We equip turning shops with automatic lathe cells, run them under contract and pay for their repairs. Changing parts in a small CNC lathe still ties up one person, so we need a free-standing cantilever gantry loader to stand beside it.

1. Volume: 100 loaders a year.
2. Parts weigh up to 3 kg each. The first job is steel rings, 44 mm outside, 20 mm bore, 14 mm thick. The loader holds at least 40 of these rings, refilled by hand from the front.
3. The lathe's spindle lies along the loader's travel, 1150 mm above the floor. Its chuck faces the loader, 850 mm in from the lathe's end wall. The housing is 1500 mm high, with a roof hatch 500 mm along the travel and 400 mm across. Nothing may be fastened to the lathe.
4. Swapping a finished part for a blank takes at most 5 s from entering the hatch to leaving it, without the chuck's own clamping time. The blank is pressed against the chuck with at least 25 N.
5. Travel speed is 1.5 m/s, both along and vertically. Parts are placed to a repeatability of 0.1 mm.
6. Finished parts leave toward the operator, 700 mm above the floor, within 50 mm.
7. Room: 2800 mm along the travel, 1900 mm deep, 3600 mm high. Mass: at most 550 kg. The floor may be drilled.
8. Supply: 220 V, 2.5 kW, and air at 6 bar.
9. Loss of power or air must not drop the arm or a part. The stop button of either machine stops both. A drive that runs into its end of travel at full speed must break nothing.
10. The air carries coolant mist and chips. Bearings, guides, belts, seals and drives must be standard types that one fitter can change with hand tools.
11. The maker is a sheet-metal and machining shop. It will make no moulds, casting patterns or press tools for this product.

The designer's answer:

**Strokes set by the chuck, the roof and the outlet**

The loader's guard reaches 474 mm left of its centre. With some room to spare, the lathe's wall stands at 515 mm, so the chuck face lies at 1365 mm. With the ring held out in front, the arm's centre must reach 1226 mm to the left. The outlet is 384 mm to the right. That makes 1610 mm, and I give the X axis 1750 mm.

Vertically, the wrist must come down to 851 mm to set a ring on the outlet. It must also rise until the ring, about 140 mm lower, clears the 1500 mm roof. A stroke of 900 mm, from 850 to 1750 mm, leaves about 100 mm over the roof.

**The store moves across, so the arm needn't**

Six columns of eight studs hold 48 blanks. A third slide on the carriage could reach the rows, but it would hang 700 mm of cross travel on the overhang. Instead the pallet moves 750 mm on the base, and the arm has two axes. Each stud's 19.6 mm land leaves 0.4 mm in the ring's bore, so a toothed belt is accurate enough here.

**Two posts with the pallet between them**

A single central post would stand in the pallet's way. Two 90 x 6 mm steel tubes stand 644 mm apart inside, and the 460 mm pallet passes between them. They bolt to brackets on a base of welded 50 x 4 mm tube.

The beam is an 80 x 120 mm aluminium extrusion on a steel head plate that reaches 905 mm left of centre. At the far left the load hangs 460 mm beyond the plate. The beam's own sag there is 545 N x 460³ / (3 x 69,000 x 6 million) = 0.04 mm. It is constant, so it is taught out.

Sway matters more. Held stiffly at both ends, the posts give about 4100 N/mm together, so 475 N of drive force moves the head roughly 0.1 mm. The axis must settle before a part enters the chuck.

The arm is an 80 mm square extrusion of about 9 kg. A steel tube with 5 mm walls would weigh 15 kg and cut the lifting reserve from 180 to about 120 N.

**Three drives at 3000 rpm**

A ball screw for X would need 4500 rpm at a 20 mm lead. Even a 40 mm screw 2 m long whirls near 1300 rpm. A helical rack has no such limit, so X and Z use rack and pinion.

- **X and Z:** a 750 W servo, a 5:1 reducer and a pinion that advances 150 mm a turn give 1500 mm/s at 3000 rpm. Rated thrust on X is 2.39 x 5 x 0.95 / 0.0239 = 475 N. With an estimated 62.5 kg, rotor included, that accelerates at 7.6 m/s².
- **Z alone:** the right-angle reducer leaves 465 N. Arm and parts, 29 kg, take 285 N of it.
- **Y:** a 400 W servo and a 100 mm pulley turn give 375 N and 1000 mm/s for about 36 kg.

X runs on two size 20 rails with four blocks. Even with all its mass at the arm, 545 N x 118 / 84 mm pulls on the two upper blocks with only about 770 N together. Z has two size 15 rails that move with the arm.

**Ending a stroke at full speed**

Soft limits end normal strokes, and limit switches brake at peak torque. X needs 62.5 x 1.5² / (2 x 1425) = 49 mm to stop. Past the switch there are 55 mm at the left but only 8 mm at the right, because the beam ends there. Z has 15 mm below and needs 39 mm. At these two ends a slow-down switch therefore trips 55 or 50 mm before the limit switch and holds the axis to 400 mm/s.

If nothing brakes, X lands on a 100 J hydraulic absorber with 70 J of motion and 10 J of motor push. At peak thrust the push grows to 29 J, which leaves no margin. Z and Y land on 40 x 40 mm polyurethane buffers, good for about 65 J. Z brings 57 J downward at rated thrust, but about 75 J if the motor pushes at its peak. X therefore needs an absorber with a longer stroke at no more than 5 kN, and Z larger buffers, both sized for peak thrust; beam and arm may grow longer. The absorber sits in the 30 mm between beam and carriage plate, so its diameter must be checked there. Z buffers 50 mm across would stand 2 mm from the arm and 1 mm from the carriage plate and bulge against both, so their place has to be worked out too.

The X absorber's 5 kN acts 2125 mm up, a moment of 10.6 kN m. The permitted 550 kg on a foot 307 mm from centre resists 1.7 kN m. Ballast can't close that gap, so M10 anchors hold the feet, with about 5 kN on each of the three on one side. Their type must be chosen for that load in the buyer's floor.

**An arm that can't fall**

The Z servo's spring brake holds the arm through reducer, key and pinion. A spring-driven toothed pawl bites into the rack itself, so it also covers a failure in that chain. Air holds it clear. It slides along the loaded tooth flank, so the load can't push it out. I estimate 15 mm of fall before it bites.

**One half turn swaps the parts**

With a single gripper, the arm would cross to the outlet and back during the swap. Two crossings of 1.27 s and the extra vertical strokes already exceed 5 s. Two grippers at right angles sit on a shaft tilted 45 degrees, and half a turn exchanges "down" and "toward the chuck".

A 32 mm air piston with a rack turns the 8 mm radius pinion with 360 N x 0.008 m = 2.9 N m. One 3 kg part, its centre about 130 mm out, needs 1.9 N m at mid-swing. Hardened stops fix both ends.

**Grip and seating force**

A 50 mm piston pulls with 790 N. Three elbow levers of 15 to 10 mm raise this to 1185 N over the jaws, and I count on 795 N after guide friction. At a friction of 0.15 the fingers hold 119 N. The springs that seat the blank push against this with 31 N. Z moves 38 kg, rotor included, so a lift of 3 kg at rated force needs 3 x (9.8 + 180 / 38) + 31 = 75 N. An emergency stop while descending is harshest with one part aboard, when Z moves only 35 kg. The reducer's friction then helps to brake, so peak torque gives 3 x 2.39 x 5 / (0.0239 x 0.93) = 1613 N, less 255 N of weight. The part needs 3 x (1358 / 35 + 9.8) + 31 = 177 N. That is more than the fingers hold, so a part over about 1.7 kg would slip. Emergency stops therefore have a torque limit of their own in the drive, and Z's is set to 1.4 times the rated torque. That gives 1613 x 1.4 / 3 = 753 N, less 255 N of weight, and the part needs 3 x (498 / 35 + 9.8) + 31 = 103 N. Without the reducer's help and with two parts aboard, 700 N stop Z in 38 x 1.5 / (700 - 285) = 0.14 s. After a power cut the 24 V supply, about half loaded, keeps the lock open for about 0.16 s. That leaves the drives 0.02 s to react, so a longer hold-up has to be worked out and tested. If the air fails, a 10 ml reservoir behind a check valve feeds the lock valve alone and keeps the pawl clear until Z has stopped.

Three springs behind a star-shaped pusher seat the blank: 3 x 0.94 N/mm x 11 mm = 31 N.

**The way out**

A 148 mm belt beside the base carries rings forward at 710 mm. Its rollers are crowned, and two screws track the belt.

**Made without moulds or press tools**

Frames are sawn and laser-cut steel, welded. Rail seats on the base and the beam's seat on the column are milled after welding, which removes the distortion. Covers are laser-cut, and most are folded. Beam and arm need 240 m and 127 m of extrusion a year, enough for their own sections, with milled rail and rack seats. Carriage plate, drive mounts and wrist housing are milled 6061. Levers and jaws are nitrided 42CrMo4. Guides, racks, reducers, servos, valves and bearings are bought.

**Leads and air**

Five cables and one air hose rise inside the left post and run in a chain of 100 mm radius behind the beam. One signal lead and one hose go on to valves on the arm. Gripper tubes and sensor leads pass through the wrist shaft's 8.5 mm bore.

**Build and service**

The base is welded, milled and wired first. Table, column and beam follow. Arm and carriage are joined on a bench and screwed to the X blocks, then come drives, lock, hood, wrist, covers and conveyor. Covers and hood unscrew from outside.

**Check against the brief**

Nine changes I call for are not in the model that follows yet: the X absorber, the Z buffers, the safety scanner, the hand clamps, gentler braking at Z's end switches, a separate limit on Z's descent, a longer hold-up of the 24 V supply, sealed bearings and scrapers on the guide blocks. All of them hold up its release, and so does the buyer's answer to the question under 10.

1. Volume: the processes suit 100 a year, about two a week; the shop's hours for that are still to be added up.
2. Store: met, 48 rings. The table is sized for their 6 kg, so only a few heavy parts may be loaded at a time. 3 kg parts: met by calculation, also in an emergency stop from a fast descent, where they need 103 N of the 119 N that the fingers hold; to be tested.
3. Lathe: met. The arm has 139 mm of reach to spare, and arm and head stay within about 290 x 280 mm in the 500 x 400 mm hatch.
4. Swap: about 3.4 s by calculation, to be tested. Seating: met, 31 N.
5. Speed: met. Repeatability: to be tested, because reducer play and post sway both count. Rack and pinion are drawn with 0.08 mm of play, so X must reach each place from the same side.
6. Outlet: met, 710 mm.
7. Room: met, at 2480 mm along, 1654 mm deep with the table pressed 12 mm into its buffers, and 3202 mm high with the arm pressed 17 mm into its own. Mass: met, at about 470 kg by adding up the pieces. To be weighed.
8. Supply: not shown. Rated loads add up to about 2.05 kW before losses, and the planned 11 A at 220 V make 2.42 of the 2.5 kW; the losses must be worked out and the draw tested. Air: met, as the forces above need only 5 of the 6 bar.
9. Arm: brake and pawl are provided; the fall distance and the pawl's bite at speed are to be tested. Part: check valves keep the grip, and by calculation it holds 3 kg if power or air fails during a fast descent, with 119 N against 103 N; to be tested. Linked stops: met by the lathe socket, which puts both buttons in one safety circuit. Runaway: met for Y, with 18 J of motion and 14 J of peak push on a 65 J buffer, and at rated thrust for X and, clear of pallet and belt, for Z; at peak thrust missed for Z, with 75 J on a 65 J buffer, and to be tested for X.
10. Standard wear parts: met for bearings, guides, belts, seals and electric drives; missed for the air cylinders of wrist and grippers, which are our own. So are levers, jaws and fingers. I ask the buyer: may they stay, with spares from us, or must bought units replace them, at a size and weight still to be worked out? Mist and chips: not shown; bearings must be ordered sealed and guide blocks with scrapers. Changing times are to be tested.
11. Tooling: met; the extrusion dies are the extruder's.

Five weak spots stay open. A part over about 1.7 kg can slip when the end switches brake a runaway Z at peak torque, so they need a lower torque limit and must trip earlier. Without anchors the loader tips at 6 degrees, so two hand clamps for the lower X rail, not in the model yet, must come with it and hold the carriage between the posts until the anchors are tight. Only the controller keeps the arm above pallet and belt; a device independent of it must limit Z's descent there. The arm's lower rails enter the coolant mist, so the life of their blocks must be tested even with scrapers. The pallet runs about 400 mm out in front of the base, so the loader must bring a safety scanner that stops arm and table before anyone reaches pallet or outlet; its distance has to be worked out, and refilling will halt the work.

design.py (build123d, millimetres) builds the pieces and their assembly, and ends with product, the parts list, where each made piece names the folder of its shop programs. Part 1 of 5:

FILE: design.py
"""Cantilever gantry loader for a CNC lathe: rack-driven X and Z, belt-driven pallet table, twin air grippers, side conveyor."""
import math
from dataclasses import dataclass, replace
from itertools import product as combinations

from build123d import *


# ================================================================ Patterns and features
X, Y, Z = Vector(1, 0, 0), Vector(0, 1, 0), Vector(0, 0, 1)
HERE, ADD, CUT = Location(), Mode.ADD, Mode.SUBTRACT
PITCH = {3: 0.5, 4: 0.7, 5: 0.8, 6: 1, 8: 1.25, 10: 1.5, 12: 1.75, 20: 2.5}
TAP_DRILL = {3: 2.5, 4: 3.3, 5: 4.2, 6: 5, 8: 6.8, 10: 8.5, 12: 10.2}
CLEARANCE = {3: 3.4, 4: 4.5, 5: 5.5, 6: 6.6, 8: 9, 10: 11, 12: 13.5, 20: 21}
COUNTERBORE = {3: 6.5, 4: 7.5, 5: 9.5, 6: 11, 8: 14}
CLINCH_HOLE = 5.4
DRILL_POINT = math.tan(math.radians(20)) / 2  # depth of a 140 degree point, in diameters


def row(count, pitch, middle=0):
    return [middle + pitch * (k - (count - 1) / 2) for k in range(count)]


def both(half, middle=0):
    return middle - half, middle + half


def grid(*axes):
    return list(combinations(*(a if isinstance(a, (list, tuple)) else [a] for a in axes)))


def ring(radius, angles, z):
    return [(radius * math.cos(math.radians(a)), radius * math.sin(math.radians(a)), z) for a in angles]


def frame(at, z=Z, x=None):
    return Location(Plane(at, x_dir=x if x is not None else Y if abs(z.X) > 0.9 else X, z_dir=z))


def facing(way, points):
    return [frame(p, way) for p in points]


def block(xs, ys, zs, mode=ADD):
    """A box between two values on each axis."""
    with Locations(tuple(sum(span) / 2 for span in (xs, ys, zs))):
        Box(*(abs(b - a) for a, b in (xs, ys, zs)), mode=mode)


def rods(places, diameter, span, mode=ADD):
    """A cylinder along the z of each place."""
    with Locations(*[p * Pos(0, 0, sum(span) / 2) for p in places]):
        Cylinder(diameter / 2, abs(span[1] - span[0]), mode=mode)


def holes(places, diameter, depth):
    rods(places, diameter, (-depth, 0), CUT)


def outline(corners):
    """A polygon; the third number of a corner is its radius."""
    with BuildSketch() as sketch:
        Polygon(*[c[:2] for c in corners], align=None)
        for x, y, radius in (c for c in corners if len(c) == 3):
            fillet(sketch.vertices().sort_by_distance((x, y, 0))[0], radius)
    return sketch.sketch


def oblong(us, vs, radius=0):
    corners = [(us[0], vs[0]), (us[1], vs[0]), (us[1], vs[1]), (us[0], vs[1])]
    return outline([(*c, radius) if radius else c for c in corners])


def slots(centres, length, width, angle=0):
    with BuildSketch() as sketch:
        with Locations(*centres):
            SlotOverall(length, width, rotation=angle)
    return sketch.sketch


def vents(centres, length, width):
    with BuildSketch() as sketch:
        with Locations(*centres):
            RectangleRounded(length, width, 5)
    return sketch.sketch


def prism(axis, sketch, span, mode=ADD):
    """Extrudes a sketch drawn in (y, z), (x, z) or (x, y) along X, Y or Z."""
    plane = Plane.YZ if axis == X else Plane.XZ if axis == Y else Plane.XY
    extrude(Pos(axis * span[0]) * plane.location * sketch, span[1] - span[0], dir=axis, mode=mode)


def turned(corners, mode=ADD, places=(HERE,)):
    """Revolves a profile of (diameter, z) about the z of each place."""
    with BuildPart() as tool:
        revolve(Plane.XZ * outline([(d / 2, z) for d, z in corners]), Axis.Z)
    with Locations(*places):
        add(tool.part, mode=mode)


def folded(path, thickness, radius=None):
    """Section of a sheet along its middle line; the inside radius is one thickness unless given."""
    points = [Vector(*p) for p in path]
    ways = [(b - a).normalized() for a, b in zip(points, points[1:])]
    sides = {1: [], -1: []}
    for point, before, after in zip(points, [ways[0], *ways], [*ways, ways[-1]]):
        mitre, turn = Z.cross(before + after) * (thickness / 2 / (1 + before.dot(after))), before.cross(after).Z
        for side, corners in sides.items():
            at = point + mitre * side
            corners.append((at.X, at.Y, (radius or thickness) + thickness * (turn * side < 0)) if abs(turn) > 1e-6 else (at.X, at.Y))
    return outline(sides[-1] + sides[1][::-1])


def thread(size, start, end, male=False, pitch=None):
    return {"male": male, "d": size, "pitch": pitch or PITCH[size], "from": list(start), "to": list(end)}


def tapped(places, size, depth, fine=None):
    """Blind threads, coarse unless a fine pitch is given; the tap drill goes on for two pitches."""
    core, floor = size - fine if fine else TAP_DRILL[size], -depth - math.ceil(4 * (fine or PITCH[size])) / 2
    turned([(0, 0), (size, 0), (size, -depth), (core, -depth), (core, floor), (0, floor - core * DRILL_POINT)], CUT, places)


@dataclass
class Screws:
    """A screwed joint. Seats lie on the clamped piece's face with z toward the head; grip reaches from there to the tapped piece."""
    size: int
    length: int
    grip: float
    seats: list
    sunk: float = 0
    head: str = "ISO4762"

    def on(self, *places):
        return replace(self, seats=[p * s for p in places for s in self.seats])

    def at(self, depth, place=HERE):
        return [place.inverse() * s * Pos(0, 0, -depth) for s in self.seats]

    @property
    def depth(self):
        return math.ceil(2 * (self.length + self.sunk - self.grip) + 3 * PITCH[self.size]) / 2

    def clear(self, place=HERE):
        holes(self.at(0, place), CLEARANCE[self.size], self.grip)
        if self.sunk:
            holes(self.at(0, place), COUNTERBORE[self.size], self.sunk)

    def tap(self, place=HERE, wall=None):
        holes(self.at(self.grip, place), self.size, wall) if wall else tapped(self.at(self.grip, place), self.size, self.depth)

    def clinch(self, place=HERE):
        """Holes for self-clinching nuts M4 behind the sheet."""
        holes(self.at(self.grip, place), CLINCH_HOLE, SKIN)

    def threads(self, place=HERE):
        return [thread(self.size, a.position, b.position) for a, b in zip(self.at(self.grip, place), self.at(self.grip + self.depth, place))]


BUTTON, HEXAGON = "ISO7380", "ISO4017"
DIAGONALS = (45, 135, 225, 315)

# ================================================================ Main sizes
X_TRAVEL, Z_TRAVEL, Y_TRAVEL = (-1385, 365), (-310, 590), (-750, 0)  # working strokes, between the soft limits
X_OVERRUN, Z_OVERRUN, Y_OVERRUN = (60, 13), (20, 45), (30, 30)  # room to brake, from each end of a stroke to its shock absorber or buffer
SWITCH_SETBACK, HOME_SETBACK = 5, 7  # at the end of a stroke, a dog stands so far short of the axis of its M12 or M16 limit switch and leaves it free
X_SLOW_ZONE, Z_SLOW_ZONE = 55, 50  # toward the conveyor, where the overruns are short, a slow-down switch trips so far ahead of the limit switch
X_RANGE, Z_RANGE, Y_RANGE = ((low - under, high + over)  # to the first touch of a shock absorber or buffer
                             for (low, high), (under, over) in ((X_TRAVEL, X_OVERRUN), (Z_TRAVEL, Z_OVERRUN), (Y_TRAVEL, Y_OVERRUN)))

# Cabinet
SKIN, CAB_X, CAB_Y = 2, 266, 528  # half sizes of the tube frame
TUBE, TUBE_WALL = 50, 4
FRAME_LOW, DECK_TOP, DECK_THICK = 85, 792, 6
FRAME_TOP, SKIN_X = DECK_TOP - DECK_THICK, CAB_X + SKIN
TUBE_X, TUBE_Y, TUBE_Z = CAB_X - TUBE / 2, CAB_Y - TUBE / 2, (FRAME_LOW + TUBE / 2, FRAME_TOP - TUBE / 2)
RIM_X = SKIN_X + 0.5
NOSE_Y, NOSE_Z = -547, (629, 658, 725, 745)
RIM_Y, RIM_LOW, RIM_SLOT_Z, RIM_CREST = (-548.5, 532), 702, 773, 845
FOOT_X, FOOT_Y, LUG_WIDTH, LUG_THICK = 307, (-493, -20, 493), 70, 6

# Column
POST, POST_X, POST_Y = 90, 367, 85
POST_WALL = 6
POST_IN, POST_OUT = both(POST / 2, POST_X)
POST_FRONT = POST_Y - POST / 2
BRACKET_HALF, BRACKET_Z, BRACKET_PLATE, BRACKET_REACH = 80, (390, 652), 15, 172
POST_PLATE = 12  # foot, pad and head plate
UPRIGHT_Y = (-TUBE_Y, *both(BRACKET_HALF + TUBE / 2, POST_Y), TUBE_Y)
TIE_Z, DUCT_Z, DUCT_HALF = 1395, (505, 1990), 33  # tie tube; cable windows in cabinet and post
HEAD_X, GUSSET_THICK, GUSSET_FLANGE_THICK = (-905, 547), 8, 6
GUARD_X, GUARD_Y, GUARD_Z, GUARD_HEIGHT, GUARD_SPACER = (-474, 610), -225, 1350, 250, 26

# Beam
BEAM_LENGTH, BEAM_X, BEAM_Z = 2400, -635, 2125
BEAM_DEPTH, BEAM_HEIGHT, BEAM_FACE, BEAM_WALL = 80, 120, 12, 6
COVER_Y, COVER_Z, COVER_HEIGHT, COVER_LENGTH, COVER_THICK = -255, 2122, 250, 2270, 1.5
CAP_THICK, CAP_CHAMFER = 4, 45
SLOT, SLOT_PITCH, SLOT_ROWS = (78, 19), 100, 41
HEAD_TOP = BEAM_Z - BEAM_HEIGHT / 2
POST_Z = (BRACKET_Z[1] + POST_PLATE, HEAD_TOP - POST_PLATE)

# Helical rack and pinion, 5 mm transverse pitch
RACK, X_RACK_LENGTH, Z_RACK_LENGTH, RACK_PITCH, MODULE, PINION_TEETH, BACKLASH = 20, 2000, 1100, 5, 1.5, 30, 0.04
HELIX = math.acos(MODULE * math.pi / RACK_PITCH)
FLANK = math.atan(math.tan(math.radians(20)) / math.cos(HELIX))
PINION_R = PINION_TEETH * RACK_PITCH / math.tau
PINION_RISE, MESH = RACK - MODULE + PINION_R, 42  # pinion axis over the rack's seat; middle of the teeth from the carriage plate
RIB_THICK, RIB_HEIGHT, MOUNT_HALF, MOUNT_HEIGHT, MOUNT_ROOF = 10, 16, (58, 40), 76, 12

# Carriage and arm
ARM, ARM_X, ARM_Z, ARM_CAP = 80, 20, (1245, 2510), 10
ARM_FRONT, ARM_BACK, ARM_SIDE = 12, 10, 6  # walls
ARM_LENGTH = ARM_Z[1] - ARM_Z[0]
PLATE, PLATE_X, PLATE_Z = 20, (-158, 132), (-220, -118, 100, 143)  # carriage plate
SHOULDER = (5, 3)  # datum edge of a rail seat
X_RAIL_Z, X_BLOCK_X, Z_RAIL_X, Z_BLOCK_Z = both(42), (-110, 85), both(22), (-195, 5)
X_PINION_X, Z_PINION_Z = -95, 15
STOP, STOP_HOLE_Z, STOP_DOWEL = (30, 34, 26), 14, (6, 16)  # stop block, its tapped hole and its dowels
BUFFER, BUFFER_STUD, BUFFER_BLOCK, BUFFER_Z = 40, (8, 14), (32, 40, 46), 26  # buffer of Z and Y, its stud, its block and its axis over the seat
BUFFER_REACH = BUFFER_BLOCK[0] / 2 + BUFFER
ABSORBER_D, ABSORBER_PITCH, ABSORBER_LENGTH, ABSORBER_STROKE, ABSORBER_NUT = 20, 1.5, 90, 20, (24, 6)  # shock absorber of X
PLUNGER_D, PLUNGER_LENGTH, PLUNGER_COLLAR, ABSORBER_FLATS = 12, 35, 4, 10
ABSORBER_BLOCK_X, ABSORBER_BLOCK_HEIGHT, ABSORBER_Z, ABSORBER_GRIP = (-15, 50), 28, 15, 30  # its block, its axis over the seat, and the length screwed in
ABSORBER_NOSE = ABSORBER_BLOCK_X[1] - ABSORBER_GRIP + ABSORBER_LENGTH
Z_STOP_X, Z_SWITCH_X, ARM_STRIKER_HEIGHT, SWITCH_LENGTH, Z_SWITCH_LENGTH = -67, -60, 35, 52, 35
DOG_LENGTH, DOG_REACH, DOG_TOP = 100, 24, 58
EAR_Y, ARM_DOG = 65, (22, 22, 30)  # the face that passes the Z limit switches; width, foot and height of the dog on the upper cap
EAR_X = Z_STOP_X - BUFFER / 2  # ear and arm striker cover the whole face of their buffers
FLAG_X, FLAG_DROP = -40, 40  # the dog's flag for the slow-down switch hangs beside the ear, and so far below it
COWL_Y, COWL_Z, COWL_CHAMFER = -150, (35, 128, 425), 35  # carriage hood: foot of its tabs, lower edge, top
PAWL_LENGTH, PAWL_HALF, PAWL_GAPS = 27, 13, 4
LOCK_STROKE, LOCK_BITE, LOCK_ROD_END, LOCK_BODY = 5, 3, 33.5, 29
LOCK_X, LOCK_Y, LOCK_HEIGHT = (3, 72), (-80, 44), 57

# Wrist: sizes along its axis count from the point where the gripper axes cross
WRIST_Z, WRIST_TILT, WRIST_PLATE = 1160, 45, 10
HOUSING_X, HOUSING_Y, HOUSING_Z, WRIST_CAP = 36, (-22, 28), (37, 125), 11
LINER_D, LINER_Z = 37, (-26.8, 7)  # cylinder in each cap; the piston stays 2.8 off its floor, so the air holds the head on its stop
WRIST_BORE, BORE_Y, BORE_Z = 32, 6, 88
WRIST_MODULE, WRIST_TEETH, WRIST_FACE, WRIST_BACKLASH = 0.8, 20, (78, 98), 0.06
WRIST_R, RACK_GAPS, PISTON_HALF = WRIST_MODULE * WRIST_TEETH / 2, 15, 27.6
WRIST_STROKE = math.pi * WRIST_R
REAR_BEARING_Z, FLANGE_Z, FLANGE_THICK, FLANGE_D, SHAFT_BORE = 110, (27, 35), 5, 46, 8.5
NECK_D, NECK_Z, STOP_PLATE = 60, 8, 12
STOP_PIN, STOP_PIN_Z, DAMPER_Y, SENSOR_Y = (10, 45), 20, 38, 54
DAMPER_LENGTH, DAMPER_STROKE, SENSOR_LENGTH = 52, 6, 56

# Gripper
GRIPPER_D, GRIPPER_BASE, FINGER_TIP = 70, 35, 98
GRIPPER_Z = (32, 46, 71)  # tops of cylinder, support and head
GRIPPER_BORE, ROD_D, JAW_D, JAW_Z, JAW_END, JAW_TRAVEL = 50, 16, 14, 59, 38.5, 3
PIVOT_R, PIVOT_Z, LEVER_IN, LEVER_UP, LEVER_BALL, LEVER_THICK = 21, 44, 15, 10, 5, 6
GRIP_STROKE = JAW_TRAVEL * LEVER_IN / LEVER_UP
JAW_ANGLES, GRIP_PORT_Z, GRIP_FLAT, GRIP_CIRCLE = (0, 120, 240), (5.5, 25), 33, 30
GRIP_FLOOR, LEVER_PIN, MAGNET = 4, (4, 20), (46, 38, 2)
LEVER_FILLET, LEVER_HOLE, LEVER_PLAY, JAW_PLAY = 6, 4.04, 0.06, 0.05  # inside the elbow; hole for the pin; play of the lever's ends before nitriding, and of the ground jaw
PUSHER_R, PUSHER_Z, PUSHER_THICK, PUSHER_GUIDE, PUSHER_STROKE = 21, 91, 4, (5, 35), 7
PUSHER_SPRING = {"wire": 0.7, "outer": 7.5, "active_coils": 8, "free_length": 26, "fitted_length": PUSHER_Z - GRIPPER_Z[2]}

# Table
Y_RAIL_X, Y_RAIL_LENGTH, Y_BLOCK_Y, BAR = both(190), 1040, (315, 435), (40, 25)
BEARER, SLIDE_Y, SLIDE_THICK = (44, 40), (-190, 520), 12
BEARER_NOSE, BEARER_Y = 15, (264, 470)  # full depth only over the blocks: the rest passes 27 over the rim, clear of a finger
PALLET, PALLET_Y, STUD_COLLAR, BLANK = (460, 820, 10), 214, 22, (44, 20, 14)
STUD_GRID = grid(row(6, 72), row(8, 100))
PALLET_SLOT = (12, 8.05)  # the front dowel locates the pallet in a hole; the rear one only squares it, in a slot of the same width
BELT_X, BELT_Z, BELT_WIDTH, BELT_THICK, PULLEY_Y, PULLEY_D = -138, 834, 25, 1.5, both(490), 30.6  # AT5, 20 teeth
CLAMP_Y, STRIKER_X, STRIKER_Y, Y_FOOT, Y_TOPS, NIP_X = 375, 140, 400, 11, (38, 22), -164.5
Y_BRACKET_HALF, AXLE_SPIGOT, AXLE_THREAD = 35, 16, (38.5, 52)
HOOD_X, HOOD_Y, HOOD_TOP = 110, (-330, 528), 872  # centre cover
HOOD_TUBE = (14, 3)  # its posts

# Conveyor
ROLLER_D, ROLLER_SPAN, CONVEYOR_BELT, CONVEYOR_PLY = 56, 890, 148, 2
SIDE_IN, SIDE, END_PLATE = 77, (20, 64), 10
SIDE_OUT = SIDE_IN + SIDE[0]
CROWN, JACK_X, JACK_HEIGHT = 0.8, (127, 143), 14  # taper of each roller end, on the diameter; block of a tracking screw
CONVEYOR_AT, LEG, LEG_X, LEG_Y, STAND_PLATE = (384, -930, 680), (45, 90), 470, (-372, -220), 12


@dataclass
class Guide:
    """Profile rail and square ball block, to the catalogue sizes of the HG series."""
    rail: tuple
    block: tuple
    steel: float
    holes: tuple
    screw: int
    sunk: float
    bore: float

    def rail_screws(self, length):
        return Screws(self.screw, 20, self.rail[1], facing(Z, grid(row(round(length / 60), 60), 0, self.rail[1])), self.sunk)

    def block_screws(self, length=20, grip=PLATE):
        seats = facing(Z, grid(both(self.holes[0] / 2), both(self.holes[1] / 2), self.block[2] + grip))
        return Screws(self.screw, length, grip, seats, grip - length + self.screw)


@dataclass
class Gearmotor:
    """Standard faces of a servo and its planetary reducer: (pilot, bolt circle, screw, shaft, shaft length)."""
    size: int
    motor: tuple
    output: tuple
    length: int
    key: int
    plate: int

    def output_screws(self):
        return Screws(self.output[2], self.plate + 4 - 2 * (self.size < 80), self.plate, facing(-Z, ring(self.output[1] / 2, DIAGONALS, -self.plate)), self.output[2] + 0.5)

    def motor_screws(self):
        return Screws(self.motor[2], 16, 8, facing(Z, ring(self.motor[1] / 2, DIAGONALS, 8)))


@dataclass
class Chain:
    """Nylon energy chain: outer section, bend radius, length, and the holes of its end brackets."""
    height: int
    width: int
    radius: int
    length: int
    holes: list

    def screws(self):
        return Screws(4, 8, CHAIN_END[1], facing(Z, [(x, y, CHAIN_END[1]) for x, y in self.holes]), head=BUTTON)

    def bend(self, fixed, lead):
        """Middle of the bend when the moving end stands so far ahead of the fixed one."""
        return fixed * Pos((lead + math.pi * self.radius - self.length) / 2, 0, self.height / 2 + self.radius)


CHAIN_END = (30, 2)  # length and floor of an end bracket
X_CHAIN, Z_CHAIN = Chain(24, 72, 100, 1400, grid(15, both(20))), Chain(18, 30, 50, 680, grid(both(7, 15), 0))  # bends of 12 and 8 cable diameters
HG20 = Guide((20, 17.5), (77.5, 44, 30), 50.5, (36, 32), 5, 8.5, 6)
HG15 = Guide((15, 15), (61.4, 34, 28), 39.4, (26, 26), 4, 5.3, 4.5)
LARGE = Gearmotor(80, (70, 90, 5, 19, 35), (60, 70, 6, 20, 40), 100, 6, MOUNT_ROOF)
SMALL = Gearmotor(60, (50, 70, 4, 14, 30), (50, 70, 5, 16, 35), 82, 5, 10)
LEAD_HOLE, ARM_HOLE, BAND_HOLE = 14, 22, 64  # for grommets
TIGHT, DOWEL_TIGHT, DOWEL_FREE = 0.01, 0.02, 0.02  # interference of bearings and of dowels; play of a dowel in a stop
BRACKET_FREE = 0.04  # play of the wrist bracket on its two dowels
X_RAIL_LENGTH, Z_RAIL_LENGTH = 2200, ARM_LENGTH
BEAM_ZONE, ARM_ZONE = 0.4, 0.2  # position tolerances of the threads under the rails, which are ordered with their holes in a zone of 0.3
SERVO_LENGTH = {"X": 130, "Z": 165, "Y": 112}
BEARINGS = {6001: (12, 28, 8), 6801: (12, 21, 5), 6804: (20, 32, 7), 6901: (12, 24, 6)}
SEATS = {number: round(outside - TIGHT, 2) for number, (_, outside, _) in BEARINGS.items()}

# ================================================================ Where the pieces lie
HALF_TURN = (HERE, Rot(0, 0, 180))
DECK = Pos(0, 0, DECK_TOP)
LONG_RAILS = facing(Y, grid(both(TUBE_X), 0, TUBE_Z))
UPRIGHTS = facing(Z, grid(both(TUBE_X), UPRIGHT_Y, sum(TUBE_Z) / 2))
CROSS_RAILS = facing(X, grid(0, UPRIGHT_Y[1], TUBE_Z))
END_RAILS = [frame((0, -TUBE_Y, TUBE_Z[0]), X, -Z), frame((0, -TUBE_Y, TUBE_Z[1]), -X, -Y), frame((0, TUBE_Y, TUBE_Z[0]), X, Y), frame((0, TUBE_Y, TUBE_Z[1]), X, Y)]
PANEL_THICK = 4
PANEL = frame((0, UPRIGHT_Y[2] + TUBE / 2 + PANEL_THICK, 435), Y, -X)
PANEL_RAILS = [frame((0, UPRIGHT_Y[2], z), X, Y) for z in (162, 703)]
SIDE_SKINS = [Pos(-SKIN_X, 0, 0), Pos(CAB_X, 0, 0)]
LUGS = [Pos(side * FOOT_X, y, FRAME_LOW) * Rot(0, 0, 90 - 90 * side) for side, y in grid((-1, 1), FOOT_Y)]
RIM = Pos(0, sum(RIM_Y) / 2, DECK_TOP)
RIM_HALF = (RIM_Y[1] - RIM_Y[0]) / 2
RIMS = [RIM * turn for turn in HALF_TURN]
FAN = frame((-110, CAB_Y, 610), -Y)
AIR_FILTERS = facing(Y, [FAN.position + Y * SKIN, (100, CAB_Y + SKIN, 220)])  # inlet and outlet

BRACKETS = [Pos(0, POST_Y, BRACKET_Z[1]) * turn * Pos(SKIN_X, 0, 0) for turn in HALF_TURN[::-1]]
BRACKET_GUSSETS = [b * Pos(0, y, 0) for b in BRACKETS for y in both(40)]
POSTS = [Pos(x, POST_Y, POST_Z[0]) for x in both(POST_X)]
POST_RIBS = [p * turn for p in POSTS for turn in HALF_TURN]
HEAD = Pos(0, POST_FRONT + BEAM_DEPTH / 2, POST_Z[1])
GUSSET_TIP, GUSSET_ROOT = Vector(HEAD_X[0] + 12, 0, -52), Vector(-POST_OUT, 0, -248)
GUSSET_SLOPE = (GUSSET_ROOT - GUSSET_TIP).normalized()
GUSSET_FLANGE = HEAD * frame(GUSSET_TIP, Y.cross(GUSSET_SLOPE), GUSSET_SLOPE)
TIE = frame((0, POST_Y, TIE_Z), X)
PENDANT = (270, 48, 185)
CRADLE = Pos(-285, GUARD_Y - SKIN - PENDANT[1] / 2 - 3, 1210)
STOP_BUTTON = frame((112, -PENDANT[1] / 2, 160), -Y)
COLUMN_PANEL = Pos(0, POST_FRONT + 8, 1750)
GUARD = Pos(0, 0, GUARD_Z)
DUMP_VALVE, REGULATOR, ISOLATOR = (frame((-POST_OUT, POST_Y, z), -X, -Y) for z in (1742, 1615, 828))

BEAM = Pos(BEAM_X, POST_FRONT, BEAM_Z)
BEAM_HALF = BEAM_LENGTH / 2 - CAP_THICK
COVER = Pos(BEAM_X, COVER_Y, COVER_Z)
END_CAPS = [COVER * Pos(x, 0, 0) for x in both(BEAM_LENGTH / 2)]
TRAY = Pos(-960, POST_FRONT + BEAM_DEPTH, HEAD_TOP + 8)
LAMP = frame((BEAM_X + BEAM_LENGTH / 2, -165, 2166), X)
X_RAILS = [frame((-545, POST_FRONT, BEAM_Z + z), -Y) for z in X_RAIL_Z]
X_RACK = frame((-600, PLATE / 2 + MESH, BEAM_Z + BEAM_HEIGHT / 2), Y, -X)

CARRIAGE = Pos(ARM_X, POST_FRONT - HG20.block[2] - PLATE / 2, BEAM_Z)
X_BLOCKS = [frame((ARM_X + x, POST_FRONT, BEAM_Z + z), -Y) for z, x in grid(X_RAIL_Z, X_BLOCK_X)]
X_STRIKER = CARRIAGE * frame((X_BLOCK_X[0], PLATE / 2, 0), Y)
X_STOPS = [frame((X_STRIKER.position.X + end + side * (STOP[0] / 2 + ABSORBER_STROKE + ABSORBER_NOSE), POST_FRONT, BEAM_Z), -Y, X * -side) for end, side in zip(X_RANGE, (-1, 1))]
ABSORBERS = [s * frame((ABSORBER_NOSE, 0, ABSORBER_Z), -X, Z) for s in X_STOPS]
MOUNTS = [CARRIAGE * frame((X_PINION_X, PLATE / 2, BEAM_HEIGHT / 2 + PINION_RISE), Y, -X), CARRIAGE * frame((ARM / 2 + PINION_RISE, -PLATE / 2, Z_PINION_Z), -Y, -Z)]
X_REDUCER, Z_REDUCER = (m * Pos(0, 0, MOUNT_HEIGHT) for m in MOUNTS)
ANGLE_INPUT = frame((0, -78, 90), -Y, Z)
X_SERVO, Z_SERVO = X_REDUCER * Pos(0, 0, LARGE.length) * Rot(0, 0, 90), Z_REDUCER * ANGLE_INPUT
OILER = frame((-58, 10, MESH), -X)
X_SLOW_SWITCH = CARRIAGE * Pos(100, POST_FRONT + BEAM_DEPTH + 15, DOG_TOP + 2)
X_SWITCH = X_SLOW_SWITCH * Pos(-X_SLOW_ZONE, 0, 0)
DOGS = [Pos(X_SWITCH.position.X + end + side * (DOG_LENGTH / 2 + SWITCH_SETBACK), POST_FRONT + BEAM_DEPTH, BEAM_Z + DOG_TOP) for end, side in zip(X_TRAVEL, (-1, 1))]
CABLE_BRACKET = CARRIAGE * Pos(66, PLATE / 2, 92)
JUNCTION_BOX = CABLE_BRACKET * Pos(-16, 62, 0)
TRAY_Y, TRAY_FLOOR = 195, TRAY.position.Z + COVER_THICK
X_CHAIN_ENDS = [Pos(-580, TRAY_Y, TRAY_FLOOR), Pos(ARM_X + 8, TRAY_Y, TRAY_FLOOR + 2 * X_CHAIN.radius)]
BAND, BAND_D = row(6, 9.5), (8, 8, 6, 8, 6, 8)  # the six lines in the X chain
RELIEFS = [end * Pos(CHAIN_END[0] + 9, 0, 0) for end in X_CHAIN_ENDS]
LOCK = CARRIAGE * frame((ARM / 2 + RACK, -PLATE / 2, -90), -Y)
PAWL_SLANT = Rot(0, 0, math.degrees(FLANK))  # the pawl slides along the loaded flank, so the arm's weight can't cam it out
PAWL_GUIDE = Pos(-LOCK_BITE, 0, 0) * PAWL_SLANT
PAWL = LOCK * Pos((PAWL_GUIDE * Pos(LOCK_STROKE, 0, MESH)).position)
LOCK_CYLINDER = PAWL * PAWL_SLANT * frame((PAWL_LENGTH + LOCK_ROD_END, 0, 0), -X, Z)

ARM_BACK_Y = -PLATE / 2 - HG15.block[2]
ARM_AT = Pos(ARM_X, ARM_BACK_Y - ARM / 2, ARM_Z[0])
ARM_CAPS = [ARM_AT * Pos(0, 0, z) for z in (-ARM_CAP, ARM_LENGTH)]
ARM_DOG_AT = ARM_CAPS[1] * Pos(Z_STOP_X, EAR_Y, ARM_CAP)
Z_RAILS = [frame((ARM_X + x, ARM_BACK_Y, sum(ARM_Z) / 2), Y, Z) for x in Z_RAIL_X]
Z_BLOCKS = [frame((ARM_X + x, ARM_BACK_Y, BEAM_Z + z), Y, Z) for x, z in grid(Z_RAIL_X, Z_BLOCK_Z)]
Z_RACK = frame((ARM_X + ARM / 2, -PLATE / 2 - MESH, ARM_Z[1] - RACK_PITCH - Z_RACK_LENGTH / 2), -Y, -Z)
Z_STOP = frame((ARM_X + Z_STOP_X, -PLATE / 2, ARM_Z[1] + Z_RANGE[0] - BUFFER_REACH), -Y, Z)
Z_STOP_ENDS = [Z_STOP * turn for turn in HALF_TURN]  # one block carries both buffers
Z_SWITCHES = [Pos(Z_SWITCH_X - Z_STOP_X, 0, 0) * s * frame((BUFFER_REACH + overrun - SWITCH_SETBACK, 0, 1.5), -Z, Y) for s, overrun in zip(Z_STOP_ENDS, Z_OVERRUN)]
Z_SLOW_SWITCH = Pos(Z_STOP_X + FLAG_X - Z_SWITCH_X, 0, Z_SLOW_ZONE - FLAG_DROP) * Z_SWITCHES[0]
ARM_STRIKER = ARM_AT * Pos(0, 0, Z_STOP.position.Z - BUFFER_REACH - Z_RANGE[1] - ARM_STRIKER_HEIGHT / 2 - ARM_Z[0])
MANIFOLD = ARM_AT * frame((-ARM / 2, 0, 50), -X, -Y)
ARM_PORTS = [ARM_AT * frame((-ARM / 2, 0, z), -X) for z in (120, ARM_LENGTH - 30)]
Z_CHAIN_ENDS = [CARRIAGE * frame((x, ARM_AT.position.Y, z), X * side, Z) for x, z, side in ((PLATE_X[0], 360, 1), (-ARM / 2, 220, -1))]

WRIST = Pos(ARM_X, ARM_BACK_Y - ARM - WRIST_PLATE - HOUSING_Y[1], WRIST_Z) * Rot(0, WRIST_TILT, 0)
WRIST_BRACKET = Pos(ARM_X, ARM_BACK_Y - ARM, WRIST_Z)
WRIST_CAPS = [WRIST * frame((side * HOUSING_X, BORE_Y, BORE_Z), X * side, Z) for side in (-1, 1)]
RACK_PISTON = WRIST * frame((WRIST_STROKE / 2, BORE_Y, BORE_Z), X)
PISTON_SEAL_Z = both(24.3)
CAP_PORT = frame((22, 0, 5.5), X)
WRIST_PORTS = [c * CAP_PORT for c in WRIST_CAPS]
GRIPPERS = [WRIST * turn * Rot(0, -WRIST_TILT, 0) * frame((0, 0, -GRIPPER_BASE), -Z) for turn in HALF_TURN]
JAWS = [g * Rot(0, 0, a) for g in GRIPPERS for a in JAW_ANGLES]
GRIP_PORTS = [frame((0, GRIP_FLAT, z), Y, -Z) for z in GRIP_PORT_Z]
GRIP_SENSOR = frame((0, GRIP_FLAT, sum(GRIP_PORT_Z) / 2), Y)
PUSHER_GUIDES = facing(Z, ring(PUSHER_R, [a + 60 for a in JAW_ANGLES], PUSHER_Z))
STOP_PIN_AT = frame((0, -13, STOP_PIN_Z), -Y)
DAMPERS = [frame((-STOP_PIN[0] / 2, y, STOP_PIN_Z), -X, Z) for y in both(DAMPER_Y)]
WRIST_SENSORS = [frame((-STOP_PIN[0] / 2 - 1.2, y, STOP_PIN_Z), -X, Z) for y in both(SENSOR_Y)]
GRIP_DOWEL = Pos(0, GRIP_CIRCLE, GRIPPER_Z[1])
FLANGE_DOWEL = Pos(17, 0, FLANGE_Z[0])
BRACKET_DOWELS = [WRIST_BRACKET * p for p in facing(-Y, grid(both(22), 0, 132))]

RAIL_BARS = [frame((x, 0, DECK_TOP), Z, Y) for x in Y_RAIL_X]
Y_RAILS = [b * Pos(0, 0, BAR[1]) for b in RAIL_BARS]
Y_BLOCKS = [r * Pos(y, 0, 0) * Rot(0, 0, 180) for r in Y_RAILS for y in Y_BLOCK_Y]
SLIDE_LOW = DECK_TOP + BAR[1] + HG20.block[2] + BEARER[1]
SLIDE = Pos(0, sum(SLIDE_Y) / 2, SLIDE_LOW)
SLIDE_HALF = (SLIDE_Y[1] - SLIDE_Y[0]) / 2
BEARERS = [SLIDE * Pos(x, 0, 0) for x in Y_RAIL_X]
PALLET_AT = Pos(0, PALLET_Y, SLIDE_LOW + SLIDE_THICK)
PALLET_DOWELS = [PALLET_AT * Pos(0, y, 0) for y in (-385, 280)]
STUDS = [PALLET_AT * Pos(x, y, PALLET[2]) for x, y in STUD_GRID]
Y_REDUCER = frame((-HOOD_X, PULLEY_Y[1], BELT_Z), X)
Y_SERVO = Y_REDUCER * Pos(0, 0, SMALL.length) * Rot(0, 0, 90)
IDLER_BRACKET = frame((-HOOD_X + 8, PULLEY_Y[0], BELT_Z), X)
NIP_GUARDS = [Pos(p.position) * Pos(-SMALL.plate / 2, 0, top) for p, top in zip((Y_REDUCER, IDLER_BRACKET), Y_TOPS)]
PULLEY, IDLER = (frame((BELT_X, y, BELT_Z), X) for y in PULLEY_Y[::-1])
TENSIONER = frame((-HOOD_X + 3, PULLEY_Y[0] + 65, DECK_TOP), Z, Y)
BELT_CLAMP = Pos(BELT_X, CLAMP_Y, BELT_Z + PULLEY_D / 2 + BELT_THICK)
Y_STRIKER = Pos(STRIKER_X, STRIKER_Y, SLIDE_LOW)
Y_STOPS = [frame((STRIKER_X, STRIKER_Y + end + side * (STOP[0] / 2 + BUFFER_REACH), DECK_TOP), Z, Y * -side) for end, side in zip(Y_RANGE, (-1, 1))]
BUFFERS = [s * frame((BUFFER_BLOCK[0] / 2, 0, BUFFER_Z), X) for s in Z_STOP_ENDS + Y_STOPS]
BLOCK_DOWELS = facing(Z, grid(-10, both(10), 0))
STRIKER_DOWELS = facing(-X, grid(-ARM / 2, both(15), 0))
STOP_DOWELS = {base: [b * p for b in blocks for p in BLOCK_DOWELS] for base, blocks in (("Beam", X_STOPS), ("Carriage plate", [Z_STOP, X_STRIKER]), ("Deck", Y_STOPS))}
STOP_DOWELS["Arm"] = [ARM_STRIKER * p for p in STRIKER_DOWELS]
Y_SWITCH = frame((STRIKER_X, STRIKER_Y + STOP[0] / 2 + Y_TRAVEL[1] + SWITCH_SETBACK, DECK_TOP + 3.5), -Z)
HOOD = Pos(0, 0, HOOD_TOP)
HOOD_POST = HOOD_TOP - COVER_THICK - DECK_TOP
HOOD_POSTS = facing(Z, grid(both(85), (-120, 360), DECK_TOP))
GLAND = frame((88, HOOD_Y[0], 851), -Y)
DECK_PORT, HOME_PORT = Pos(0, 330, DECK_TOP), Pos(70, -460, DECK_TOP)
DECK_LEADS = (12, -10, 8), (-12, 10, 8), (2, 10, 6)  # x, y and diameter of the mains lead and of the Y servo's two
HOME_Y = BEARER_Y[0] + Y_TRAVEL[0] - HOME_SETBACK  # the deep part of the right bearer trips the front limit switch
HOME_BRACKET = Pos(140, HOME_Y, DECK_TOP)
HOME_SWITCH = frame((166.5, HOME_Y, 860), -X)

CONVEYOR = Pos(*CONVEYOR_AT)
ROLLERS = [CONVEYOR * frame((0, y, 0), X) for y in (0, ROLLER_SPAN)]
BED = CONVEYOR * Pos(0, ROLLER_SPAN / 2, 0)
SIDE_RAILS = [BED * turn * Pos(SIDE_IN, 0, 0) for turn in HALF_TURN]
END_PLATES = [CONVEYOR * frame((side * SIDE_OUT, y, 0), X * side, Y * way) for (y, way), side in grid([(0, 1), (ROLLER_SPAN, -1)], (1, -1))]
MOTOR_PLATE = END_PLATES[0] * Pos(0, 0, END_PLATE)
GEAR_MOTOR = MOTOR_PLATE * Pos(0, 0, END_PLATE)
SADDLE = Pos(CONVEYOR_AT[0], sum(LEG_Y) / 2, CONVEYOR_AT[2] - SIDE[1] / 2)
LEG_LENGTH = SADDLE.position.Z - 2 * STAND_PLATE
SOLE = Pos(LEG_X, SADDLE.position.Y, 0)
LEGS = [Pos(LEG_X, y, STAND_PLATE) for y in LEG_Y]
STAY = Pos(SKIN_X, SADDLE.position.Y, 285)
STAY_LENGTH = LEG_X - LEG[0] / 2 - SKIN_X
POST_PORT, PENDANT_PORT = facing(X, grid(-POST_IN, POST_Y, (DUCT_Z[1], TIE_Z - 145)))
DUCTS = [BRACKETS[0] * frame((BRACKET_PLATE, 0, DUCT_Z[0] - BRACKET_Z[1]), X), BRACKETS[0] * frame((POST_X - SKIN_X, 0, -BRACKET_PLATE), -Z, Y)]
LATHE_SOCKET = frame((SKIN_X, 420, 520), X)
SKIN_PORT = frame((SKIN_X, sum(LEG_Y) / 2, 628), X)

# On the electrical panel
DRIVES = [PANEL * Pos(x, 150, 0) for x in row(3, 68, 100)]
CONTROLLER, FILTER, RESISTOR, BOARD, DIN_RAIL = (PANEL * Pos(*p) for p in ((-115, 150, 0), (-170, -185, 0), (-60, -185, 0), (105, -190, 10), (0, -70, 0)))
BOARD_SIZE, BOARD_HOLES = (165, 90, 1.6), grid(both(50), both(40))
BOARD_TERMINALS = ((-70, 38), (0, 38), (0, -38), (70, -38), (-70, -38))  # supply, inputs, 24 V outputs, conveyor contact, supply through the safety relay
PANEL_PORT, PANEL_SLOT = (100, 15), (180, 44)
EARTHS = [PANEL * Pos(-115, -225, 0), frame((-POST_IN, POST_Y + 15, DUCT_Z[1] - 90), X)]
DRIVE_SOCKETS, CONTROLLER_SOCKETS = row(5, 30), grid(row(4, 32), both(62))
DRIVE_SIZE, CONTROLLER_SIZE, FILTER_SIZE, RESISTOR_SIZE = (55, 160, 150), (150, 160, 55), (50, 85, 40), (40, 110, 20)
JUNCTION_SIZE, MANIFOLD_SIZE, DUMP_SIZE, ISOLATOR_SIZE = (70, 60, 40), (56, 60, 34), (40, 76, 36), (66, 90, 28)
RAIL_UNITS = {"Terminal row": (-150, 70, 48), "Circuit breaker": (-85, 36, 72), "Contactor": (-35, 45, 86), "Safety relay": (20, 45, 112), "Power supply": (75, 40, 114)}  # place, width, depth

# ================================================================ Screwed joints
RAIL_SCREWS = Screws(4, 10, SKIN, facing(X, grid(TUBE / 2 + SKIN, 10, both(160))), head=BUTTON)
SKIN_SCREWS = RAIL_SCREWS.on(*END_RAILS)
PANEL_SCREWS = replace(RAIL_SCREWS, grip=PANEL_THICK).on(*[r * Pos(PANEL_THICK - SKIN, 0, 0) for r in PANEL_RAILS])
RIM_SCREWS = Screws(4, 6, SKIN, facing(Z, grid(228, row(4, 320), SKIN)), head=BUTTON).on(*RIMS)
FAN_SCREWS = Screws(4, 10, SKIN, facing(-Z, grid(both(52.5), both(52.5), -SKIN)), head=BUTTON).on(FAN)
AIR_FILTER_SCREWS = Screws(4, 20, 14, facing(Z, grid(both(67), both(67), 14)), head=BUTTON)
BRACKET_BOLTS = Screws(12, 30, BRACKET_PLATE + SKIN, facing(X, grid(BRACKET_PLATE, both(61), (-224, -75, -38)))).on(*BRACKETS)
FOOT_BOLTS = Screws(12, 30, POST_PLATE, facing(Z, grid(36, both(61), POST_PLATE) + grid(157, both(18), POST_PLATE))).on(*BRACKETS)
BEAM_BOLTS = Screws(8, 25, POST_PLATE, facing(-Z, grid((-875, -660, -450, -240, 0, 240, 500), both(22), 0))).on(HEAD)
COLUMN_PANEL_SCREWS = Screws(5, 10, COVER_THICK, [s for side in (-1, 1) for s in facing(X * -side, grid(side * (POST_IN - COVER_THICK), 26, row(3, 190, -25)))], head=BUTTON).on(COLUMN_PANEL)
GUARD_BOLTS = Screws(6, 35, GUARD_SPACER + SKIN, facing(-X, grid(-POST_OUT - GUARD_SPACER - SKIN, POST_Y - 15, both(88)))).on(GUARD)
RETURN_SCREWS = Screws(6, 12, SKIN, facing(-Y, grid(both(22, POST_X), POST_FRONT - SKIN, both(88))), head=BUTTON).on(GUARD)
GUARD_SCREWS = Screws(4, 8, SKIN, facing(X, grid(GUARD_X[1], 10, row(3, 88))), head=BUTTON).on(GUARD)
CRADLE_SCREWS = Screws(4, 8, SKIN, facing(-Y, grid(both(90, CRADLE.position.X), GUARD_Y - SKIN, GUARD_Z - 1.5 * SLOT_ROWS)), head=BUTTON)
COVER_SCREWS = Screws(4, 6, COVER_THICK, facing(-Y, grid(both(1113), 0, row(3, 100))), head=BUTTON).on(COVER)
END_CAP_SCREWS = Screws(6, 16, CAP_THICK, [frame((side * BEAM_LENGTH / 2, y, z), X * side) for side in (-1, 1) for y, z in ((6, 54), (6, 0), (6, -54), (68, -54))], head=BUTTON).on(BEAM)
TRAY_SCREWS = Screws(5, 10, COVER_THICK, facing(Y, grid(row(4, 400), COVER_THICK, 34)), head=BUTTON).on(TRAY)
LAMP_SCREWS = Screws(4, 8, 4, facing(Z, grid(both(22), 0, 4))).on(LAMP)
DOG_SCREWS = Screws(4, 8, SKIN, facing(Y, grid(both(DOG_LENGTH / 2 - 10), SKIN, -18)), head=BUTTON)
ARM_DOG_SCREWS = Screws(4, 8, SKIN, facing(Z, grid(both(5), -15, SKIN)), head=BUTTON).on(ARM_DOG_AT)
COWL_SCREWS = Screws(5, 10, COVER_THICK, [s for x, side in zip(PLATE_X, (-1, 1)) for s in facing(X * side, grid(x + side * COVER_THICK, 0, (45, 80)))], head=BUTTON).on(CARRIAGE)
ARM_STRIKER_SCREWS = Screws(6, 45, -EAR_X - ARM / 2, facing(-X, grid(EAR_X, (-34, 35), 0)), 11).on(ARM_STRIKER)
X_RAIL_SCREWS = HG20.rail_screws(X_RAIL_LENGTH).on(*X_RAILS)
Y_RAIL_SCREWS = HG20.rail_screws(Y_RAIL_LENGTH).on(*Y_RAILS)
Z_RAIL_SCREWS = HG15.rail_screws(Z_RAIL_LENGTH).on(*Z_RAILS)
X_BLOCK_SCREWS, Z_BLOCK_SCREWS = HG20.block_screws().on(*X_BLOCKS), HG15.block_screws().on(*Z_BLOCKS)
Y_BLOCK_SCREWS = HG20.block_screws(50, BEARER[1] + SLIDE_THICK).on(*Y_BLOCKS)
RACK_SCREWS = {length: Screws(5, 25, RACK, facing(-Z, grid(row(round(length / 125), 125), 8, -RACK / 2)), 5) for length in (X_RACK_LENGTH, Z_RACK_LENGTH)}
X_RACK_SCREWS, Z_RACK_SCREWS = RACK_SCREWS[X_RACK_LENGTH].on(X_RACK), RACK_SCREWS[Z_RACK_LENGTH].on(Z_RACK)
STOP_SCREWS, ABSORBER_SCREWS, BUFFER_SCREWS = (Screws(6, length, height, facing(Z, grid(0, both(10), height)), sunk)
                                               for length, height, sunk in ((30, STOP[2], 7), (30, ABSORBER_BLOCK_HEIGHT, 9), (50, BUFFER_BLOCK[2], 6.5)))
MOUNT_SCREWS = Screws(8, 80, MOUNT_HEIGHT, facing(Z, grid(both(49), (-8, 28), MOUNT_HEIGHT)), 12)

PINION_COVER_SCREWS = Screws(4, 8, COVER_THICK, facing(Y, grid(both(36), MOUNT_HALF[1] + COVER_THICK, MOUNT_HEIGHT - MOUNT_ROOF / 2)), head=BUTTON)
PINION_SCREW = Screws(6, 16, 4, facing(-Z, [(0, 0, -LARGE.output[4] - 4)]))
HUB_SCREW = Screws(5, 16, 20.75, facing(Y, [(14.5, 20, -13)]), 15)
PULLEY_SCREW = Screws(5, 12, 4, facing(-Z, [(0, 0, -SMALL.output[4] - 4)]))
CABLE_BRACKET_SCREWS = Screws(5, 12, SKIN, facing(Y, grid((-48, 0, 48), SKIN, -18)), head=BUTTON).on(CABLE_BRACKET)
LOCK_SCREWS = Screws(6, 70, LOCK_HEIGHT + SKIN, facing(Z, [(x, y, LOCK_HEIGHT + SKIN) for x, y in ((26, 37.5), (64, 35), (36, -15), (64, -15))])).on(LOCK)
CYLINDER_SCREWS = Screws(4, 35, LOCK_BODY, facing(X, grid(LOCK_BODY / 2, both(9), 24.5)), 4.5).on(LOCK_CYLINDER)
ARM_CAP_SCREWS = Screws(5, 20, ARM_CAP, [s for way, z in ((-Z, -ARM_CAP), (Z, ARM_LENGTH + ARM_CAP)) for s in facing(way, grid(both(33), both(33.5), z))], head=BUTTON).on(ARM_AT)
BRACKET_SCREWS = Screws(8, 25, WRIST_PLATE, facing(-Y, grid(both(22), -WRIST_PLATE, (112, 152)))).on(WRIST_BRACKET)
HOUSING_SCREWS = Screws(6, 16, WRIST_PLATE, facing(Y, grid(both(26), HOUSING_Y[1] + WRIST_PLATE, (50, 116))), 6.2).on(WRIST)
WRIST_CAP_SCREWS = Screws(4, 20, WRIST_CAP, facing(Z, grid(both(16.5), both(16.5), WRIST_CAP)), head=BUTTON).on(*WRIST_CAPS)
FLANGE_SCREWS = Screws(4, 12, FLANGE_THICK, facing(Z, ring(17, DIAGONALS, FLANGE_Z[0] + FLANGE_THICK))).on(WRIST)
GRIPPER_SCREWS = Screws(4, 70, GRIPPER_Z[2], facing(Z, ring(GRIP_CIRCLE, [a + 45 for a in JAW_ANGLES], GRIPPER_Z[2])), 8)
COLLAR_SCREW = Screws(4, 16, LEVER_BALL + 3, [Pos(0, 0, PIVOT_Z + LEVER_BALL / 2 + 3)])
STOP_PLATE_SCREWS = Screws(6, 20, STOP_PLATE, facing(-X, grid(-HOUSING_X - STOP_PLATE, (-14, 4), (44, 56)))).on(WRIST)
SENSOR_SCREWS = Screws(3, 8, 6, facing(Z, grid(both(7), 0, 6)), 2.5).on(GRIP_SENSOR)
FINGER_SCREW = Screws(5, 16, 8, facing(X, [(JAW_END + 8, 0, JAW_Z)]), head=BUTTON)
BEARER_SCREWS = Screws(6, 16, SLIDE_THICK, facing(Z, grid(0, row(3, 160, -160), SLIDE_THICK)), 6.5).on(*BEARERS)
PALLET_SCREWS = Screws(6, 16, PALLET[2], facing(Z, grid(both(72), (-385, 280), PALLET[2])), 6).on(PALLET_AT)
STRIKER_SCREWS = Screws(6, 20, SLIDE_THICK, facing(Z, grid(both(8), 0, SLIDE_THICK)), 6.5).on(Y_STRIKER)
CLAMP_GRIP = PALLET_AT.position.Z - BELT_CLAMP.position.Z
CLAMP_SCREWS = Screws(5, 50, CLAMP_GRIP + 0.5, facing(Z, grid(both(18.5), both(20), CLAMP_GRIP)), 6).on(BELT_CLAMP)
MOTOR_FEET, IDLER_FEET = [(26, -22), (26, -47.5), (-26, -47.5), (-42, -7)], grid(both(26), (-55.5, 11))  # all beside the belt, open from above
Y_BRACKET_SCREWS = Screws(5, 16, Y_FOOT, [p * frame((u, DECK_TOP + Y_FOOT - BELT_Z, v), Y) for p, feet in ((Y_REDUCER, MOTOR_FEET), (IDLER_BRACKET, IDLER_FEET)) for u, v in feet])
HOOD_SCREWS = Screws(6, 90, HOOD_POST + COVER_THICK, [Pos(0, 0, HOOD_POST + COVER_THICK)])
NIP_SCREWS = Screws(4, 8, COVER_THICK, facing(Z, grid(0, both(14), COVER_THICK)), head=BUTTON)
HOME_SCREWS = Screws(4, 6, SKIN, facing(Z, grid(-24, both(10), SKIN)), head=BUTTON).on(HOME_BRACKET)
END_PLATE_SEATS = facing(Z, grid((55, 95), 0, END_PLATE))
END_PLATE_SCREWS = Screws(6, 25, END_PLATE, END_PLATE_SEATS, head=HEXAGON).on(*END_PLATES[1:])  # a spanner reaches them from above, beside the cabinet
JACK_SCREWS = Screws(4, 20, JACK_HEIGHT, facing(Z, grid(sum(JACK_X) / 2, both(27.5), JACK_HEIGHT)), head=BUTTON)
TRACKING_SCREW = Screws(6, 35, 0, [frame((150, 0, JACK_HEIGHT / 2), X)], head=HEXAGON)
MOTOR_PLATE_SCREWS = Screws(6, 30, 2 * END_PLATE, END_PLATE_SEATS, 6.2).on(MOTOR_PLATE)
GEAR_MOTOR_SCREWS = Screws(5, 70, 72, facing(Z, grid(both(27), both(27), 72)), 11).on(GEAR_MOTOR)
BED_SCREWS = Screws(4, 25, SIDE[0], facing(X, grid(SIDE[0], row(3, 270), 0)), head=BUTTON).on(*SIDE_RAILS)
SADDLE_SCREWS = Screws(5, 20, STAND_PLATE, facing(-Z, grid(both(SIDE_IN + SIDE[0] / 2), both(138), -STAND_PLATE))).on(SADDLE)
LEG_SCREWS = Screws(8, 20, STAND_PLATE, [s for way, z in ((-Z, -STAND_PLATE), (Z, LEG_LENGTH + STAND_PLATE)) for s in facing(way, grid(0, both(LEG[0] / 2), z))], 8.2)
STAY_SCREWS = Screws(4, 10, SKIN, [s for way, x in ((X, SKIN), (-X, STAY_LENGTH - SKIN)) for s in facing(way, grid(x, both((LEG_Y[1] - LEG_Y[0]) / 2), -28))], head=BUTTON).on(STAY)


def ear_screws(size):
    """Two screws through the mounting ears of a bought unit."""
    return Screws(4, 10, 3, facing(Z, grid(0, both(size[1] / 2 + 7), 3)))


REGULATOR_SCREWS = Screws(4, 10, 3, facing(Z, grid(both(29), 0, 3))).on(REGULATOR)
POST_UNIT_SCREWS = Screws(4, 10, 3, ear_screws(DUMP_SIZE).on(DUMP_VALVE).seats + REGULATOR_SCREWS.seats + ear_screws(ISOLATOR_SIZE).on(ISOLATOR).seats)
UNIT_SCREWS = Screws(4, 8, 3, [s for size, places in ((DRIVE_SIZE, DRIVES), (CONTROLLER_SIZE, [CONTROLLER]), (FILTER_SIZE, [FILTER]), (RESISTOR_SIZE, [RESISTOR])) for s in ear_screws(size).on(*places).seats])
JUNCTION_SCREWS, MANIFOLD_SCREWS = ear_screws(JUNCTION_SIZE).on(JUNCTION_BOX), ear_screws(MANIFOLD_SIZE).on(MANIFOLD)
DIN_SCREWS = Screws(4, 6, 1, facing(Z, grid((-192, 40, 192), 0, 1)), head=BUTTON).on(DIN_RAIL)
BOARD_SCREWS = Screws(3, 6, BOARD_SIZE[2], facing(Z, [(x, y, BOARD_SIZE[2]) for x, y in BOARD_HOLES])).on(BOARD)
EARTH_SCREW = Screws(4, 8, 1.5, [Pos(0, 0, 1.5)])
RELIEF_SCREWS = Screws(4, 25, 20, facing(Z, grid(0, both(33), 20)), head=BUTTON)
Z_CHAIN_SCREWS = Z_CHAIN.screws().on(Z_CHAIN_ENDS[1])
Z_ANCHOR_SCREWS = replace(Z_CHAIN.screws(), grip=CHAIN_END[1] + COVER_THICK).on(Z_CHAIN_ENDS[0] * Pos(0, 0, CHAIN_END[1] - COVER_THICK) * Rot(180, 0, 0))
CLINCHED = {sheet: [s * Rot(180, 0, 0) for screws in joints for s in screws.at(screws.grip + thick)] for sheet, thick, *joints in (
    ("Right skin", SKIN, replace(STAY_SCREWS, seats=STAY_SCREWS.seats[:2])), ("Guard return", SKIN, GUARD_SCREWS), ("Conveyor bed", SKIN, BED_SCREWS),
    ("Guard", SKIN, CRADLE_SCREWS), ("Rear cover", SKIN, AIR_FILTER_SCREWS.on(*AIR_FILTERS)),
    ("Cable tray", COVER_THICK, RELIEF_SCREWS.on(RELIEFS[0]), X_CHAIN.screws().on(X_CHAIN_ENDS[0])),
    ("Cable bracket", SKIN, JUNCTION_SCREWS, RELIEF_SCREWS.on(RELIEFS[1]), X_CHAIN.screws().on(X_CHAIN_ENDS[1])))}
TENSION_SCREW = Screws(6, 50, 0, [TENSIONER * frame((20, 0, STOP_HOLE_Z), X)], head=HEXAGON)
IDLER_SCREW = Screws(6, 12, 1.6, [IDLER * frame((0, 0, -15.6), -Z)])


# ================================================================ Cabinet
def tube(size, span, wall=TUBE_WALL):
    """Cold-formed square tube, EN 10219."""
    prism(Z, oblong(both(size / 2), both(size / 2), 2 * wall), span)
    prism(Z, oblong(both(size / 2 - wall), both(size / 2 - wall), wall), span, CUT)


def duct(z, y=0):
    """Window for the band of cables"""
    return oblong(both(DUCT_HALF, y), both(22, z), 8)


def make_long_rail():
    with BuildPart() as rail:
        tube(TUBE, both(CAB_Y))
    return rail.part


def make_upright():
    with BuildPart() as upright:
        tube(TUBE, both((TUBE_Z[1] - TUBE_Z[0] - TUBE) / 2))
    return upright.part


def make_cross_rail():
    with BuildPart() as rail:
        tube(TUBE, both(CAB_X - TUBE))
        RAIL_SCREWS.tap(wall=TUBE_WALL)
    return rail.part
